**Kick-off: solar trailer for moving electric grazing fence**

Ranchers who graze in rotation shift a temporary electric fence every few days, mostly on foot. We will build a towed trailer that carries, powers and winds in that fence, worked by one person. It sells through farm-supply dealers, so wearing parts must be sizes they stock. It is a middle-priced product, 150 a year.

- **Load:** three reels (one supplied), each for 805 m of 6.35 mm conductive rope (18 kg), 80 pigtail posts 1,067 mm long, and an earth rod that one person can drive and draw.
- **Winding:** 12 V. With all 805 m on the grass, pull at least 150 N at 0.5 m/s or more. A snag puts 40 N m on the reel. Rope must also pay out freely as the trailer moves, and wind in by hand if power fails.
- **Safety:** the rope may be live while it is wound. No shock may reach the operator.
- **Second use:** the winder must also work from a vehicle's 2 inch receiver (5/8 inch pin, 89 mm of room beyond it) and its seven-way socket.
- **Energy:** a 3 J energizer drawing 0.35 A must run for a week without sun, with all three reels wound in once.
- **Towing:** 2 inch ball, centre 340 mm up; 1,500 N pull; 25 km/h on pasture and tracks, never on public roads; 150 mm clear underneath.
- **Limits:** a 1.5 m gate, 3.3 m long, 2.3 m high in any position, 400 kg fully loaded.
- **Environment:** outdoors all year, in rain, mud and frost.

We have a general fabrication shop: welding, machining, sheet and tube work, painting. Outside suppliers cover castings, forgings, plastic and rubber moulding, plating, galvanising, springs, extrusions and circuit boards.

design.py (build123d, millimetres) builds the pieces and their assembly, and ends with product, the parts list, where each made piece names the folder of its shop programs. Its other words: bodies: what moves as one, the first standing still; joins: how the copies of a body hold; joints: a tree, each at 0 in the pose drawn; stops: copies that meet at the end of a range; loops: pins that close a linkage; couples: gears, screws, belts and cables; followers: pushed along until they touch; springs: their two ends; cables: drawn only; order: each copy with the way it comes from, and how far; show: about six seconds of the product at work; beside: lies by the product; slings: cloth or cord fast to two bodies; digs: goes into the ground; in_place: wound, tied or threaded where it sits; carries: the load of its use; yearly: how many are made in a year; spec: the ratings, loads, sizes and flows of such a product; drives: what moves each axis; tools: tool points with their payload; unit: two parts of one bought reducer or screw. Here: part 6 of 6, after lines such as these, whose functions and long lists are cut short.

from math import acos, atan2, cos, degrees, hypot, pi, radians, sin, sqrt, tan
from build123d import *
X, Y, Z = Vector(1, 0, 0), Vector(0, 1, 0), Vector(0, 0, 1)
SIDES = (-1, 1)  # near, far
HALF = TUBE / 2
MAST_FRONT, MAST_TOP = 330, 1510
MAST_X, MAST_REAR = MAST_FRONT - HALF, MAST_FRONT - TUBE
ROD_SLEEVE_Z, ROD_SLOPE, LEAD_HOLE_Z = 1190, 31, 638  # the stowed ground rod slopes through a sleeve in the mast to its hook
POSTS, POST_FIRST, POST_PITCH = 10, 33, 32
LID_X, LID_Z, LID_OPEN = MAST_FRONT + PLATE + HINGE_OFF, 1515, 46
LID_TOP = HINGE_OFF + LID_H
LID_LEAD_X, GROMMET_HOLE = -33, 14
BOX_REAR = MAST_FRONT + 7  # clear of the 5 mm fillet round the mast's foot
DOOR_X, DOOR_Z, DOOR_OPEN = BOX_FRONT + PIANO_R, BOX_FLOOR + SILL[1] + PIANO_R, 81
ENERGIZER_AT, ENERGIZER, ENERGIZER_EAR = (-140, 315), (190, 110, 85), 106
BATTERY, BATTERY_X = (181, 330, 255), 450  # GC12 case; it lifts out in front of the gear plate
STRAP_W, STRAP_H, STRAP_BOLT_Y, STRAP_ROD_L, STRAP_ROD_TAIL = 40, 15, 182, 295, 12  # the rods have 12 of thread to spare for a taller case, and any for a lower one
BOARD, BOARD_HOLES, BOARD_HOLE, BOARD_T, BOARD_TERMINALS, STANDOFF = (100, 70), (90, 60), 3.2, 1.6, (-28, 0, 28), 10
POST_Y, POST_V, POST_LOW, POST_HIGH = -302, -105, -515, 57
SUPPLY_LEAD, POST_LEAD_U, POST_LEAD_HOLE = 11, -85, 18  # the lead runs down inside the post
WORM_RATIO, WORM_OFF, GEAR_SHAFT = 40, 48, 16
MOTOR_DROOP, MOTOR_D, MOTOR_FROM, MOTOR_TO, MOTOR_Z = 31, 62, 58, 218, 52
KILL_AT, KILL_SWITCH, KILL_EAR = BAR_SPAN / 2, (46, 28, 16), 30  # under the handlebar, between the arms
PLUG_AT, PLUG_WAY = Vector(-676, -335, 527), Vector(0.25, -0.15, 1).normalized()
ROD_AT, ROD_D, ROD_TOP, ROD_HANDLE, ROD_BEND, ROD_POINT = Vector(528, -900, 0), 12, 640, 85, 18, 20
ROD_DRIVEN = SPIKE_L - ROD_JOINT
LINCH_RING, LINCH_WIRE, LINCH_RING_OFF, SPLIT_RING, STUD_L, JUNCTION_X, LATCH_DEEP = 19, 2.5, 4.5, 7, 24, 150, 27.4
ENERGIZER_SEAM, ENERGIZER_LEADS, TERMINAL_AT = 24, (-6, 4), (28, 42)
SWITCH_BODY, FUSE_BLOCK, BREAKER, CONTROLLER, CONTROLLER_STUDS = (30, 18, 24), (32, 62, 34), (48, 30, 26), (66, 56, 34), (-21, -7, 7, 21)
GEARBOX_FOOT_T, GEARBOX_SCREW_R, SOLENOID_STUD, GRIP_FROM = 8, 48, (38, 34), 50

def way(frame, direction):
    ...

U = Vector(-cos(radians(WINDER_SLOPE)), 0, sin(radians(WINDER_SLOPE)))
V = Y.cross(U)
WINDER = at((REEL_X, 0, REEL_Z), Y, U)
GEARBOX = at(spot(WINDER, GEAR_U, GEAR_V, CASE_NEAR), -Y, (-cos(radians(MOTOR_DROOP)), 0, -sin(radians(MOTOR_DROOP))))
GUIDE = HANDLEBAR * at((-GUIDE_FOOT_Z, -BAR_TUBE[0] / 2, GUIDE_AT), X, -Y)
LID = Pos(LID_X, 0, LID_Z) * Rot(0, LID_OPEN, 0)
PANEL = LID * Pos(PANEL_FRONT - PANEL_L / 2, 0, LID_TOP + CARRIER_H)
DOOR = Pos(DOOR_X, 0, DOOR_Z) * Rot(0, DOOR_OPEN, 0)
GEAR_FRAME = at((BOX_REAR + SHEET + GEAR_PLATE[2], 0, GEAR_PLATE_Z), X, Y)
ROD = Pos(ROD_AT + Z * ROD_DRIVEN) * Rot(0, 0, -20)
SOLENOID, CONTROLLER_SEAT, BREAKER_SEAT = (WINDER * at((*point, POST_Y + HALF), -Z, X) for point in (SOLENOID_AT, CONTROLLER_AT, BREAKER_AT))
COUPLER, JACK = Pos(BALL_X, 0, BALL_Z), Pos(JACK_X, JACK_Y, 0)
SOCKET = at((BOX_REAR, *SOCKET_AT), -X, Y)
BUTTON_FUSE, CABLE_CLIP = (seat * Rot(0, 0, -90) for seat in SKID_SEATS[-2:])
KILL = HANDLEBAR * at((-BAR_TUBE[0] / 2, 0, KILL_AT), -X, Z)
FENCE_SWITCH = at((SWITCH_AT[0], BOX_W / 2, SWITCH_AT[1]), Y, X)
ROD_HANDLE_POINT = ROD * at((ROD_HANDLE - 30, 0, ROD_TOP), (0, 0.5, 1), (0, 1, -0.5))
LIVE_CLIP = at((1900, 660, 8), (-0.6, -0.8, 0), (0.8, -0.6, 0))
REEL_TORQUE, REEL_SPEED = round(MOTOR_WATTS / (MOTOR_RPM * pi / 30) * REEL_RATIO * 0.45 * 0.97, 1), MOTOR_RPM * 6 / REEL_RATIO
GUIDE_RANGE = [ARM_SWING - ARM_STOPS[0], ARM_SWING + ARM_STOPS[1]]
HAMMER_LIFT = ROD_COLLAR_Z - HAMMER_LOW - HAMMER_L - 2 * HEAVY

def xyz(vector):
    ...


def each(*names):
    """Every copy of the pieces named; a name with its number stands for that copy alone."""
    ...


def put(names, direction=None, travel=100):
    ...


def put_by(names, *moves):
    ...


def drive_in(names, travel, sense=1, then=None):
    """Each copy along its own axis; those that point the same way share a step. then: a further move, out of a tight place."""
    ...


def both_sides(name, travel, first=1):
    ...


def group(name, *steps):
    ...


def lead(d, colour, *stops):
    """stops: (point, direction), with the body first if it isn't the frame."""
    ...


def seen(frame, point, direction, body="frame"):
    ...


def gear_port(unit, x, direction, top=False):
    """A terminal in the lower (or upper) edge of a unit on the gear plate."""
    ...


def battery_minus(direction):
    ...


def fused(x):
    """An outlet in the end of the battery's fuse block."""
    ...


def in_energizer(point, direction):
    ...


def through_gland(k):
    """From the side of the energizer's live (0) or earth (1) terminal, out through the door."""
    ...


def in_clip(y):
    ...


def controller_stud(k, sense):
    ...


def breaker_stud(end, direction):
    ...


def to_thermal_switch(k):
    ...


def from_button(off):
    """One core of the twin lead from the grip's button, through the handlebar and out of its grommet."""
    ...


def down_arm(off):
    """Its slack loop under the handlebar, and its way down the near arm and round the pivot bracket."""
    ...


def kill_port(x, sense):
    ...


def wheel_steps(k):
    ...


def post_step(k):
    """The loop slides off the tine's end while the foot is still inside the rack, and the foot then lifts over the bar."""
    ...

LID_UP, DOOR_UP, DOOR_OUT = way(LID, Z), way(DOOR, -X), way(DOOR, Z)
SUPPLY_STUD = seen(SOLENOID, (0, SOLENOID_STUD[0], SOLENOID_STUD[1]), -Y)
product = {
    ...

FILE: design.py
    # 12 V rail: battery, 150 Ah, charged by the 50 W panel (2.9 A) through the regulator and the board's 10 A fuse. Both leads from its plus post are fused on the post.
    # Trailer socket: 50 A post fuse, two-pole isolator, seven-way socket. The winder has one lead, whose plug goes into this socket or a vehicle's.
    # Winder, 32 A rated: plug, grey 2 x 6 mm2 lead, 40 A breaker, solenoid, controller, motor. The worm is the brake.
    #   The controller gives the motor 64 A, the peak torque, for 10 s (4 K in the winding), then its rated 32 A, and cuts out after 3 s of stall; one toggle reverses the reel.
    #   It holds the supply to the plug's 40 A, or by its other toggle to 24 A (28 A for 10 s) for a vehicle's 30 A fuse, so the breaker is for short circuits; the motor's thermal switch answers a long overload.
    #   Coil, 0.8 A: the solenoid's supply stud, 5 A fuse, thermal switch, stop button, the grip's hold-to-run button, then the coil and the controller's enable side by side.
    #   Either button cuts the drive twice over, on either supply, so a welded solenoid does not keep the reel turning.
    # Energizer, 0.35 A: 15 A post fuse, the board's 5 A fuse, the fence switch in the box's far wall and two leads over the sill.
    #   Its 20 kV leads leave by the door's glands for the fence clip and the ground rod.
    #   Neither terminal is bonded to the trailer or to the 12 V side, so the ground rod's rise at each pulse does not reach what a hand touches.
    # Leads end on their studs without their crimped lugs
    "cables": [
        lead(6, "black", seen(PANEL, (JUNCTION_X, 0, 36), X, "lid"), seen(LID, (LID_LEAD_X, 0, LID_TOP + 20), -Z, "lid"), seen(LID, (LID_LEAD_X, 0, LID_TOP - 6), -Z, "lid"),
             ((MAST_X, 0, MAST_TOP + 4), -Z), ((MAST_X, 0, MAST_TOP - 20), -Z), ((MAST_FRONT - 9, 0, 1380), -Z), ((MAST_FRONT - 9, 0, 880), -Z), ((MAST_X - 10, 0, LEAD_HOLE_Z + 35), -Z),
             ((MAST_FRONT - 4, 0, LEAD_HOLE_Z), X), ((BOX_REAR + 10, 0, LEAD_HOLE_Z), X), ((BOX_REAR + 45, -90, LEAD_HOLE_Z), -Y), gear_port("Regulator", -25, 1)),
        lead(5, "black", gear_port("Regulator", 25, -1), gear_port("Fuse board", BOARD_TERMINALS[0], 1)),
        lead(3.5, "red", fused(-8), ((BATTERY_X - 5, 20, 680), (-1, -0.3, 0.3)), gear_port("Fuse board", -2.5, 1)),
        lead(3.5, "black", battery_minus((-0.3, 1, 0.5)), gear_port("Fuse board", 2.5, 1)),
        lead(6, "red", fused(8), ((BATTERY_X + 45, 40, 690), (-0.3, 0.3, 1)), seen(GEAR_FRAME, (100, 64, 30), (1, 0.2, -0.6)), gear_port("Isolator", -17, -1, True)),
        lead(6, "black", battery_minus((0.3, 1, 0.2)), ((BATTERY_X - 10, 40, 655), (-0.4, 1, 0.1)), gear_port("Isolator", -17, 1)),
        lead(SUPPLY_LEAD, "light grey", gear_port("Isolator", 17, -1), ((430, 245, 560), (0.4, 0.3, -1)), ((549, 200, 420), (0.3, -1, -0.5)), ((562, 130, 400), -Y), ((562, -130, 400), -Y),
             seen(SOCKET, (0, 0, -60), Z), seen(SOCKET, (0, 0, -24), Z)),
        # 1.2 m of the winder's lead is free; either socket is 0.5 m from the post's foot
        lead(SUPPLY_LEAD, "light grey", in_clip(-12), in_clip(14), seen(WINDER, (POST_LEAD_U, POST_V - HALF - 8, POST_Y), Y), seen(WINDER, (POST_LEAD_U, POST_V - HALF + 5, POST_Y), Y),
             seen(WINDER, (POST_LEAD_U - 45, POST_V + 13, POST_Y), -X), *(seen(WINDER, (POST_LOW + u, POST_V, POST_Y), -X) for u in (30, -8)),
             ((-150, -320, 325), (0.7, -0.2, 0.7)), ((-128, -335, 410), (-0.1, 0, 1)), ((-194, -340, 599), (-0.55, 0, 0.83)), ((-315, -335, 722), (-1, -0.2, 0.5)), ((-440, -388, 738), -X),
             ((-560, -420, 725), (-1, -0.4, -0.4)), ((-612, -440, 655), (-0.5, 0.2, -1)), ((-650, -385, 600), (-0.4, 0.7, -0.8)), ("plug", PLUG_AT, -PLUG_WAY)),
        lead(4.5, "red", (*in_clip(-12)[:2], -U), breaker_stud(1, (-0.5, 0, 1))),
        lead(4.5, "red", breaker_stud(-1, -X), SUPPLY_STUD),
        lead(4.5, "red", seen(SOLENOID, (0, -SOLENOID_STUD[0], SOLENOID_STUD[1]), (1, 0, 0.4)), controller_stud(0, -1)),
        lead(4.5, "black", (*in_clip(-12)[:2], -U), seen(CONTROLLER_SEAT, (-4, 36, 36), (-0.6, -0.2, 1)), controller_stud(3, -1)),
        *(lead(5, colour, controller_stud(k, 1), seen(WINDER, (-250, v, POST_Y - 58), -Z), seen(GEARBOX, (x, WORM_OFF + MOTOR_D / 2, MOTOR_Z), -Y))
          for k, colour, v, x in ((1, "#2f6f6a", -160, 150), (2, "#c9b23a", -200, 165))),
        lead(2.5, "red", seen(BUTTON_FUSE, (14, 0, 26), Z), seen(SOLENOID, (-34, 40, 40), X), SUPPLY_STUD),
        lead(2.5, "dark grey", kill_port(8, 1), *down_arm(1.3), seen(SOLENOID, (-5, -40, 76), (-1, -0.6, 0.2)), *to_thermal_switch(0)),
        lead(2.5, "yellow", seen(BUTTON_FUSE, (32, 0, 26), Z), *to_thermal_switch(1)),
        lead(2.5, "dark grey", *from_button(1.3), seen(KILL, (-KILL_AT, 28, 22), X, "handlebar"), kill_port(-8, -1)),
        lead(2.5, "dark grey", *from_button(-1.3), *down_arm(-1.3), seen(SOLENOID, (10, 0, 60), -Z)),
        lead(2.5, "white", seen(SOLENOID, (10, 0, 60), X), seen(CONTROLLER_SEAT, (-CONTROLLER[0] / 2, 14, 26), X)),
        lead(2.5, "black", seen(SOLENOID, (-10, 0, 60), Z), seen(SOLENOID, (30, 14, 62), X), controller_stud(3, -1)),
        lead(3.5, "red", gear_port("Fuse board", BOARD_TERMINALS[2] - 2.5, -1), ((540, 220, 660), (1, 0.8, -0.1)), seen(FENCE_SWITCH, (-8, 0, -SWITCH_BODY[2]), Z)),
        *(lead(3.5, "black", *start, ((710, 100 + s * 4, 415), (1, -0.2, -0.1)),
               seen(DOOR, (-32, 60 + s * 4, 70), (0.2, -0.5, 1), "door"), in_energizer((x, -ENERGIZER[1] / 2 - 8, 12), Y), in_energizer((x, -ENERGIZER[1] / 2 + 8, 12), Y),
               in_energizer((32, -16 + s * 2.5, 10), X)) for s, x, start in zip(SIDES, ENERGIZER_LEADS, (
                   [gear_port("Fuse board", BOARD_TERMINALS[2] + 2.5, -1), ((420, 20, 670), (1, 0, -0.2)), ((560, 25, 645), (1, 0.2, -0.6))],
                   [seen(FENCE_SWITCH, (8, 0, -SWITCH_BODY[2]), -Z), ((660, 190, 460), (0, -1, -0.7))]))),
        lead(2, "yellow", in_energizer((33.6, -42, 32), X), in_energizer((64, -36, 30), Y)),
        lead(2, "black", in_energizer((33.6, -44, 14), X), in_energizer((72, -36, 14), Y)),
        *(lead(2.5, colour, in_energizer((32, y, 52), -X), in_energizer((-32, y, 50), -Z)) for colour, y in (("red", -20), ("black", -8))),
        *(lead(2, colour, in_energizer((x, 18, 44), Y), in_energizer((x, 36, 44), Y)) for colour, x in (("yellow", -60), ("green", -30))),
        *(lead(2, colour, in_energizer((x, 37.6, TERMINAL_AT[1]), Y), in_energizer((x, 46, TERMINAL_AT[1]), Y)) for colour, x in (("red", -TERMINAL_AT[0]), ("green", TERMINAL_AT[0] - 1))),
        lead(5, "black", *through_gland(0), ((1240, -66, 395), (1, 0, 0.3)), ((1380, -50, 460), (1, 0.2, 0)), ((1510, 30, 425), (1, 0.6, -0.4)), ((1585, 90, 380), (1, 0.9, -0.8)), ((1690, 280, 200), (0.4, 0.9, -1)),
             seen(LIVE_CLIP, (10, 0, 72), -Z)),
        lead(5, "dark grey", *through_gland(1), ((1130, -235, 300), (-0.6, -0.4, -1)), ((1050, -330, 150), (-0.3, -0.6, -1)), ((880, -560, 60), (-0.7, -0.7, 0)),
             ((715, -830, 420), (-0.1, -0.2, 1)), seen(ROD, (135, 100, ROD_TOP + 105), (-1, -0.3, 0.2), "rod"), seen(ROD_HANDLE_POINT, (10, 0, 72), -Z, "rod")),
    ],
    "order": [  # screws in tapped holes and clinch nuts, set screws and the rod nut go in with threadlocker
        *put("Receiver"), *both_sides("Cross tube", 60), *put("Diagonal", Z, 80), *both_sides("Side rail", 80), *put("Stub tube", -Z, 60), *both_sides("Stub plate", 30), *both_sides("Spindle", 130), *put("Tie loop", -Z, 30),
        *put("Box pad", Z, 30), *both_sides("Stand cheek", 30), *put("Mast", Z, 40), *put("Foot gusset", Z, 40), *put("Mast bush", -Y, 60), *drive_in("Rod sleeve", 80, -1), *put("Lifting ring", X, 30), *put("Head plate", X, 30), *put("Top spine, Low spine", -X, 30),
        *put("Tine, Rung", -Y, 420), *both_sides("Rack bar", 30), *put("Spare bar", -Y, 720), *both_sides("Spare sleeve", 660), *both_sides("Spare collar", 310), *put("Spare gusset", -X, 40), *put("Rod hook", Z, 40),
        *drive_in("Tube plug-1, Tube plug-2, Tube plug-3, Tube plug-4, Spare plug, Mast cap, Mast grommet", 20), *wheel_steps(1), *wheel_steps(2),
        *group("stand", put("Stand leg"), put("Stand bush", -Y, 60), drive_in("Stand foot", 20)), *put_by("@stand", -Z * 110), *put("Stand spacer", -Z, 80), *drive_in("Stand bolt", 100), *drive_in("Stand nut", 30), *put("Stand pin", -Y, 100),
        *group("drawbar", put("Drawbar"), put("Coupler bush", -Y, 60), put("Chain plate", -Z, 30), put("Jack stub", Y, 30)), *put("@drawbar", X, 280), *drive_in("Drawbar pin", 100), *drive_in("Hairpin clip-2", 60),
        *put("Coupler, Coupler lever", Z, 80), *drive_in("Coupler bolt", 90), *drive_in("Coupler nut", 30),
        *put("Jack tube, Jack leg, Jack screw, Jack knob", Y, 60), *drive_in("Jack pin", 160),
        {"put": ["Near chain-1"], "in_place": "threaded"}, {"put": ["Far chain-1"], "in_place": "threaded"},
        *drive_in("Chain washer-1", 50), *drive_in("Chain bolt", 60), *drive_in("Chain washer-2", 50), *drive_in("Chain nut", 50),
        *group("box", put("Box floor"), put("Door sill, Battery tray, Crank holder", Z, 70),
               group("shell", put("Box shell"), group("gear plate", put("Gear plate"), put("Gear nut, Board post", -X, 30)), put("@gear plate", X, 480),
                     group("jamb", put("Door jamb"), put("Stay tab-1, Stay tab-2", -X, 20)), put("@jamb", Z, 470)), put("@shell", Z, 90), put("Box top", Z, 60),
               put("Door seal", X, 60), drive_in("Box grommet", 480), drive_in("Winder socket", 40), drive_in("Socket screw", 40), drive_in("Socket nut", 30, then=Z * 60 + X * 450),
               put_by("Fence switch", -Y * 60, X * 150), drive_in("Switch nut", 30), put("Regulator, Isolator", X, 480), drive_in("Gear screw", 480), put("Fuse board", X, 480), drive_in("Board screw", 480)),
        *put_by("@box", X * 12, Z * 20, X * 500), *drive_in("Box washer", 90, then=X * 320), *drive_in("Box bolt", 90, then=X * 320),
        *put_by("Floor nut", Z * 150, X * 400), *drive_in("Strap bolt", STRAP_ROD_L), *drive_in("Strap washer-1, Strap washer-2", 30), *drive_in("Strap nut-1, Strap nut-2", 30), *put_by("Battery", Z * 40, X * 470),
        *group("strap", put("Battery strap"), put("Strap pad", -Z, 20)), *put_by("@strap", Z * 50, X * 400),
        *drive_in("Strap washer-3, Strap washer-4", 50, then=X * 400), *drive_in("Strap nut-3, Strap nut-4", 50, then=X * 400), *put_by("Fuse block", Z * 30, X * 340),
        *group("crank", put("Crank arm"), drive_in("Drive pin-3, Drive pin-4", 20), drive_in("Crank handle", 20), drive_in("Handle nut", 20)), *put_by("@crank", Z * 75, X * 260),
        *group("door", put("Door"), put("Stay tab-3, Stay tab-4", DOOR_UP, 30), drive_in("Lead gland", 30), drive_in("Gland nut", 30),
               put("Door leaf, Sill leaf", -DOOR_OUT, 30), drive_in("Door screw-1, Door screw-2, Door screw-3, Door screw-4", 30), drive_in("Door nut-1, Door nut-2, Door nut-3, Door nut-4", 30),
               drive_in("Latch body, Latch handle", 40), drive_in("Latch nut", 40), drive_in("Latch cam", 20), drive_in("Cam screw", 20),
               put("Energizer base, Energizer cover, Pulse transformer, Pulse capacitor, Charging board, Output board, Earth terminal, Live terminal", DOOR_UP, 60),
               drive_in("Door screw-5, Door screw-6", 30), drive_in("Door nut-5, Door nut-6", 100)),
        *put_by("@door", Z * 20, X * 80), *drive_in("Sill screw", 60, then=X * 60),
        {"put": each("Door stay"), "in_place": "threaded"}, *drive_in("Stay screw", 30, then=X * 80 + Z * 60), *(step for k, side in enumerate(SIDES, 1) for step in put_by(f"Stay nut-{k}", Y * side * 11, -X * 40, -Y * side * 120, X * 200)), *drive_in("Stay nut-3, Stay nut-4", 11, then=Z * 60),
        *group("winder", put("Winder shank"), put("Offset tube", -Y, 30), put("Post gusset", -Y, 30), put("Winder post", -Y, 30),
               group("near plate", put("Near plate"), drive_in("Bearing nut-1, Bearing nut-2", 20)), put("@near plate", -Y, 40),
               group("far plate", put("Far plate"), drive_in("Cover nut", 10), drive_in("Bearing nut-3, Bearing nut-4", 20)), put("@far plate", Y, 40),
               put_by("Skid", Y * 5, -V * 60), put("Pivot bracket", -V, 60), put("Stop pin", -V, 50), drive_in("Tube plug-5, Tube plug-6, Post cap, Post grommet", 20),
               put("Solenoid, Controller, Breaker, Button fuse, Cable clip", -Y, 160), drive_in("Skid screw", 160), drive_in("Skid nut", 30), put("Wear plate", V, 40),
               group("near arm", put("Guide arm-1"), put("Arm bush-1, Arm bush-2", V, 30), drive_in("Arm plug-1, Arm plug-2", 20)), put("@near arm", V, 60),
               group("far arm", put("Guide arm-2"), put("Arm bush-3, Arm bush-4", V, 30), drive_in("Arm plug-3, Arm plug-4", 20)), put("@far arm", V, 60),
               group("handlebar", put("Handlebar"), put("Bar bush", V, 40), put("Grip tube", Z, 30), drive_in("Bar plug", 20), put("Grip, Wind button", Z, 110), drive_in("Grip screw", 20),
                     drive_in("Bar grommet", 20), drive_in("Kill switch", 20), drive_in("Kill screw", 30),
                     group("guide", put("Rope guide"), put("Guide roller", V, 40), drive_in("Roller pin", 100), put("Guide keeper", way(GUIDE, X), 30), drive_in("Keeper screw", 40)),
                     drive_in("Guide sleeve", 40, -1), put("@guide", way(GUIDE, X), 30), drive_in("Guide washer", 20), drive_in("Guide bolt", 60)),
               put("@handlebar", -V, 60), put("Friction pad", U, 60), drive_in("Nylon washer", 250), drive_in("Pivot washer", 250), drive_in("Root bolt, Tip bolt", 250), drive_in("Pivot nut", 40),
               group("shaft", put("Reel shaft"), put("Bearing housing-2, Bearing insert-2", -Y, 140), drive_in("Insert screw-2", 20), put("Parallel key", V, 70)),
               put("Reel sprocket", U, 110), put("@shaft", Y, 120), drive_in("Sprocket screw-1", 80),
               put("Bearing housing-1, Bearing insert-1", -Y, 60), drive_in("Insert screw-1", 20, then=-Y * 40), drive_in("Bearing washer", 50), drive_in("Bearing bolt", 50),
               group("nut plate", put("Nut plate"), drive_in("Motor nut", 10)), put("@nut plate", -U, 160),
               group("gearmotor", put("Gearbox housing, Gearbox cover, Worm wheel, Motor can, Armature, Thermal switch"), drive_in("Gearbox screw", 20), put("Motor sprocket", Y, 40), drive_in("Sprocket screw-2", 30)),
               put("@gearmotor", -Y, 100), drive_in("Motor bolt", 100), [{"put": ["Roller chain-1"], "in_place": "threaded"}],
               put("Case cover", V, 160), drive_in("Cover screw", 20), [{"put": each("Cable tie"), "in_place": "tied"}],
               group("disc", put("Drive disc"), put("Disc hub", Y, 50), put("Drive pin-1, Drive pin-2", Y, 20), put("Drag spring", Y, 60), group("drag", put("Drag plate"), put("Drag lining", Y, 20)), put("@drag", Y, 60),
                     drive_in("Drag sleeve", 80), drive_in("Drag washer", 20), drive_in("Drag bolt", 90)),
               put("@disc", Y, 410), drive_in("Disc bolt", 110), drive_in("Disc nut", 110)),
        *put("@winder", -X, 210), *drive_in("Winder pin", 100), *drive_in("Hairpin clip-1", 60), *put("Vehicle plug", -Z, 60),
        *group("reel", put("Reel flange-1"), put("Reel drum", Y, 30), put("Reel flange-2", Y, 30), drive_in("Tie sleeve", 300), drive_in("Hub plate", 30), drive_in("Tie rod", 300), drive_in("Tie nut", 30), put("Thrust washer", Y, 30),
               [{"put": ["Rope-1"], "in_place": "wound"}]),
        *put("@reel", Y, 340), *drive_in("Reel pin, Linch pin-3, Linch ring-3", 60),
        *group("lid", put("Lid"), put("Hinge doubler, Strut bracket", -LID_UP, 60), put("Lid rib", LID_UP, 30), drive_in("Lid grommet", 20),
               group("panel", put("Panel frame, Panel seal, Panel laminate, Panel cells, Junction box"),
                     group("near carrier", put("Panel carrier-1"), drive_in("Carrier nut-1, Carrier nut-2", 10, then=Y * 40)), put("@near carrier", -LID_UP, 30),
                     group("far carrier", put("Panel carrier-2"), drive_in("Carrier nut-3, Carrier nut-4", 10, then=-Y * 40)), put("@far carrier", -LID_UP, 30), drive_in("Panel bolt", 70)),
               put("@panel", LID_UP, 30), drive_in("Carrier bolt", 50),
               put("Hinge foot, Hinge leaf", way(LID, X), 80), drive_in("Hinge bolt-5, Hinge bolt-6, Hinge bolt-7, Hinge bolt-8", 80), drive_in("Hinge nut-5, Hinge nut-6, Hinge nut-7, Hinge nut-8", 20, then=-LID_UP * 40)),
        *put_by("@lid", X * 3 + Z * 6, Z * 120), *drive_in("Hinge bolt-1, Hinge bolt-2, Hinge bolt-3, Hinge bolt-4", 40), *drive_in("Hinge nut-1, Hinge nut-2, Hinge nut-3, Hinge nut-4", 30),
        *drive_in("Strut bush", 120), *(step for k, side in enumerate(SIDES, 1) for step in put_by(f"Strut tube-{k}, Strut rod-{k}", Y * side * 30, -Z * 150, Y * side * 400)), *drive_in("Strut washer", 120), *drive_in("Mast bolt, Strut bolt", 120),
        *drive_in("Strut nut-1", 40), *drive_in("Strut nut-2, Strut nut-3", 14, then=-X * 20 - Z * 10),
        *(step for k in range(1, POSTS + 1) for step in post_step(k)),
        *drive_in("Lid pin", 30), *drive_in("Linch pin-1, Linch ring-1, Linch pin-2, Linch ring-2", 60), {"put": ["Strain insulator-1"], "in_place": "threaded"},
        *group("rod", put("Hammer shaft"), put("Rod collar", -Z, 450),
               group("hammer", put("Hammer body"), put("Hammer cap-1", -Z, 20), put("Hammer cap-2", Z, 20)), put("@hammer", -Z, 200), put("Rod nut", -Z, 30),
               group("spike", put("Ground spike"), drive_in("Rod step", 20)), put("@spike", -Z, 30)),
        *put("@rod", Z, 450), *put("Lead clip-1", way(ROD, X), 50), *put("Lead clip-2", Z, 30), *put("Wheel chock", X, 100),
    ],
    "show": [
        {"move": {"hammer": HAMMER_LIFT - 20}, "seconds": 0.5}, {"move": {"hammer": 0, "rod": ROD_DRIVEN}, "seconds": 0.4},
        {"move": {"reel": 450, "guide": GUIDE_RANGE[1] - 1, "roller": 900}, "seconds": 1.2, "steady": True}, {"move": {"reel": 900, "guide": 0, "roller": 1800}, "seconds": 1.2, "steady": True},
        {"move": {"lid": -LID_OPEN, "door": -DOOR_OPEN}, "seconds": 1.3}, {"move": {"latch": 90, "coupler lever": -90, "jack crank": 1440, "near wheel": 180, "far wheel": 180}, "seconds": 1.3},
        {"move": {"latch": 0, "coupler lever": 0}, "seconds": 0.4}, {"move": {"lid": 0, "door": 0, "jack crank": 0}, "seconds": 1.1},
    ],
    "carries": [{"on": each("Spare bar"), "newtons": 590}, {"on": each("Tine"), "newtons": 300}, {"on": each("Reel drum"), "newtons": 180}],
    "spec": {"grams": 231000, "volts": 12,
             "loads": [{"on": "Coupler-1", "newtons": 1500, "way": xyz(X), "at": xyz(COUPLER.position)}, {"joint": "reel", "newton_metres": 2 * REEL_TORQUE}]},
}
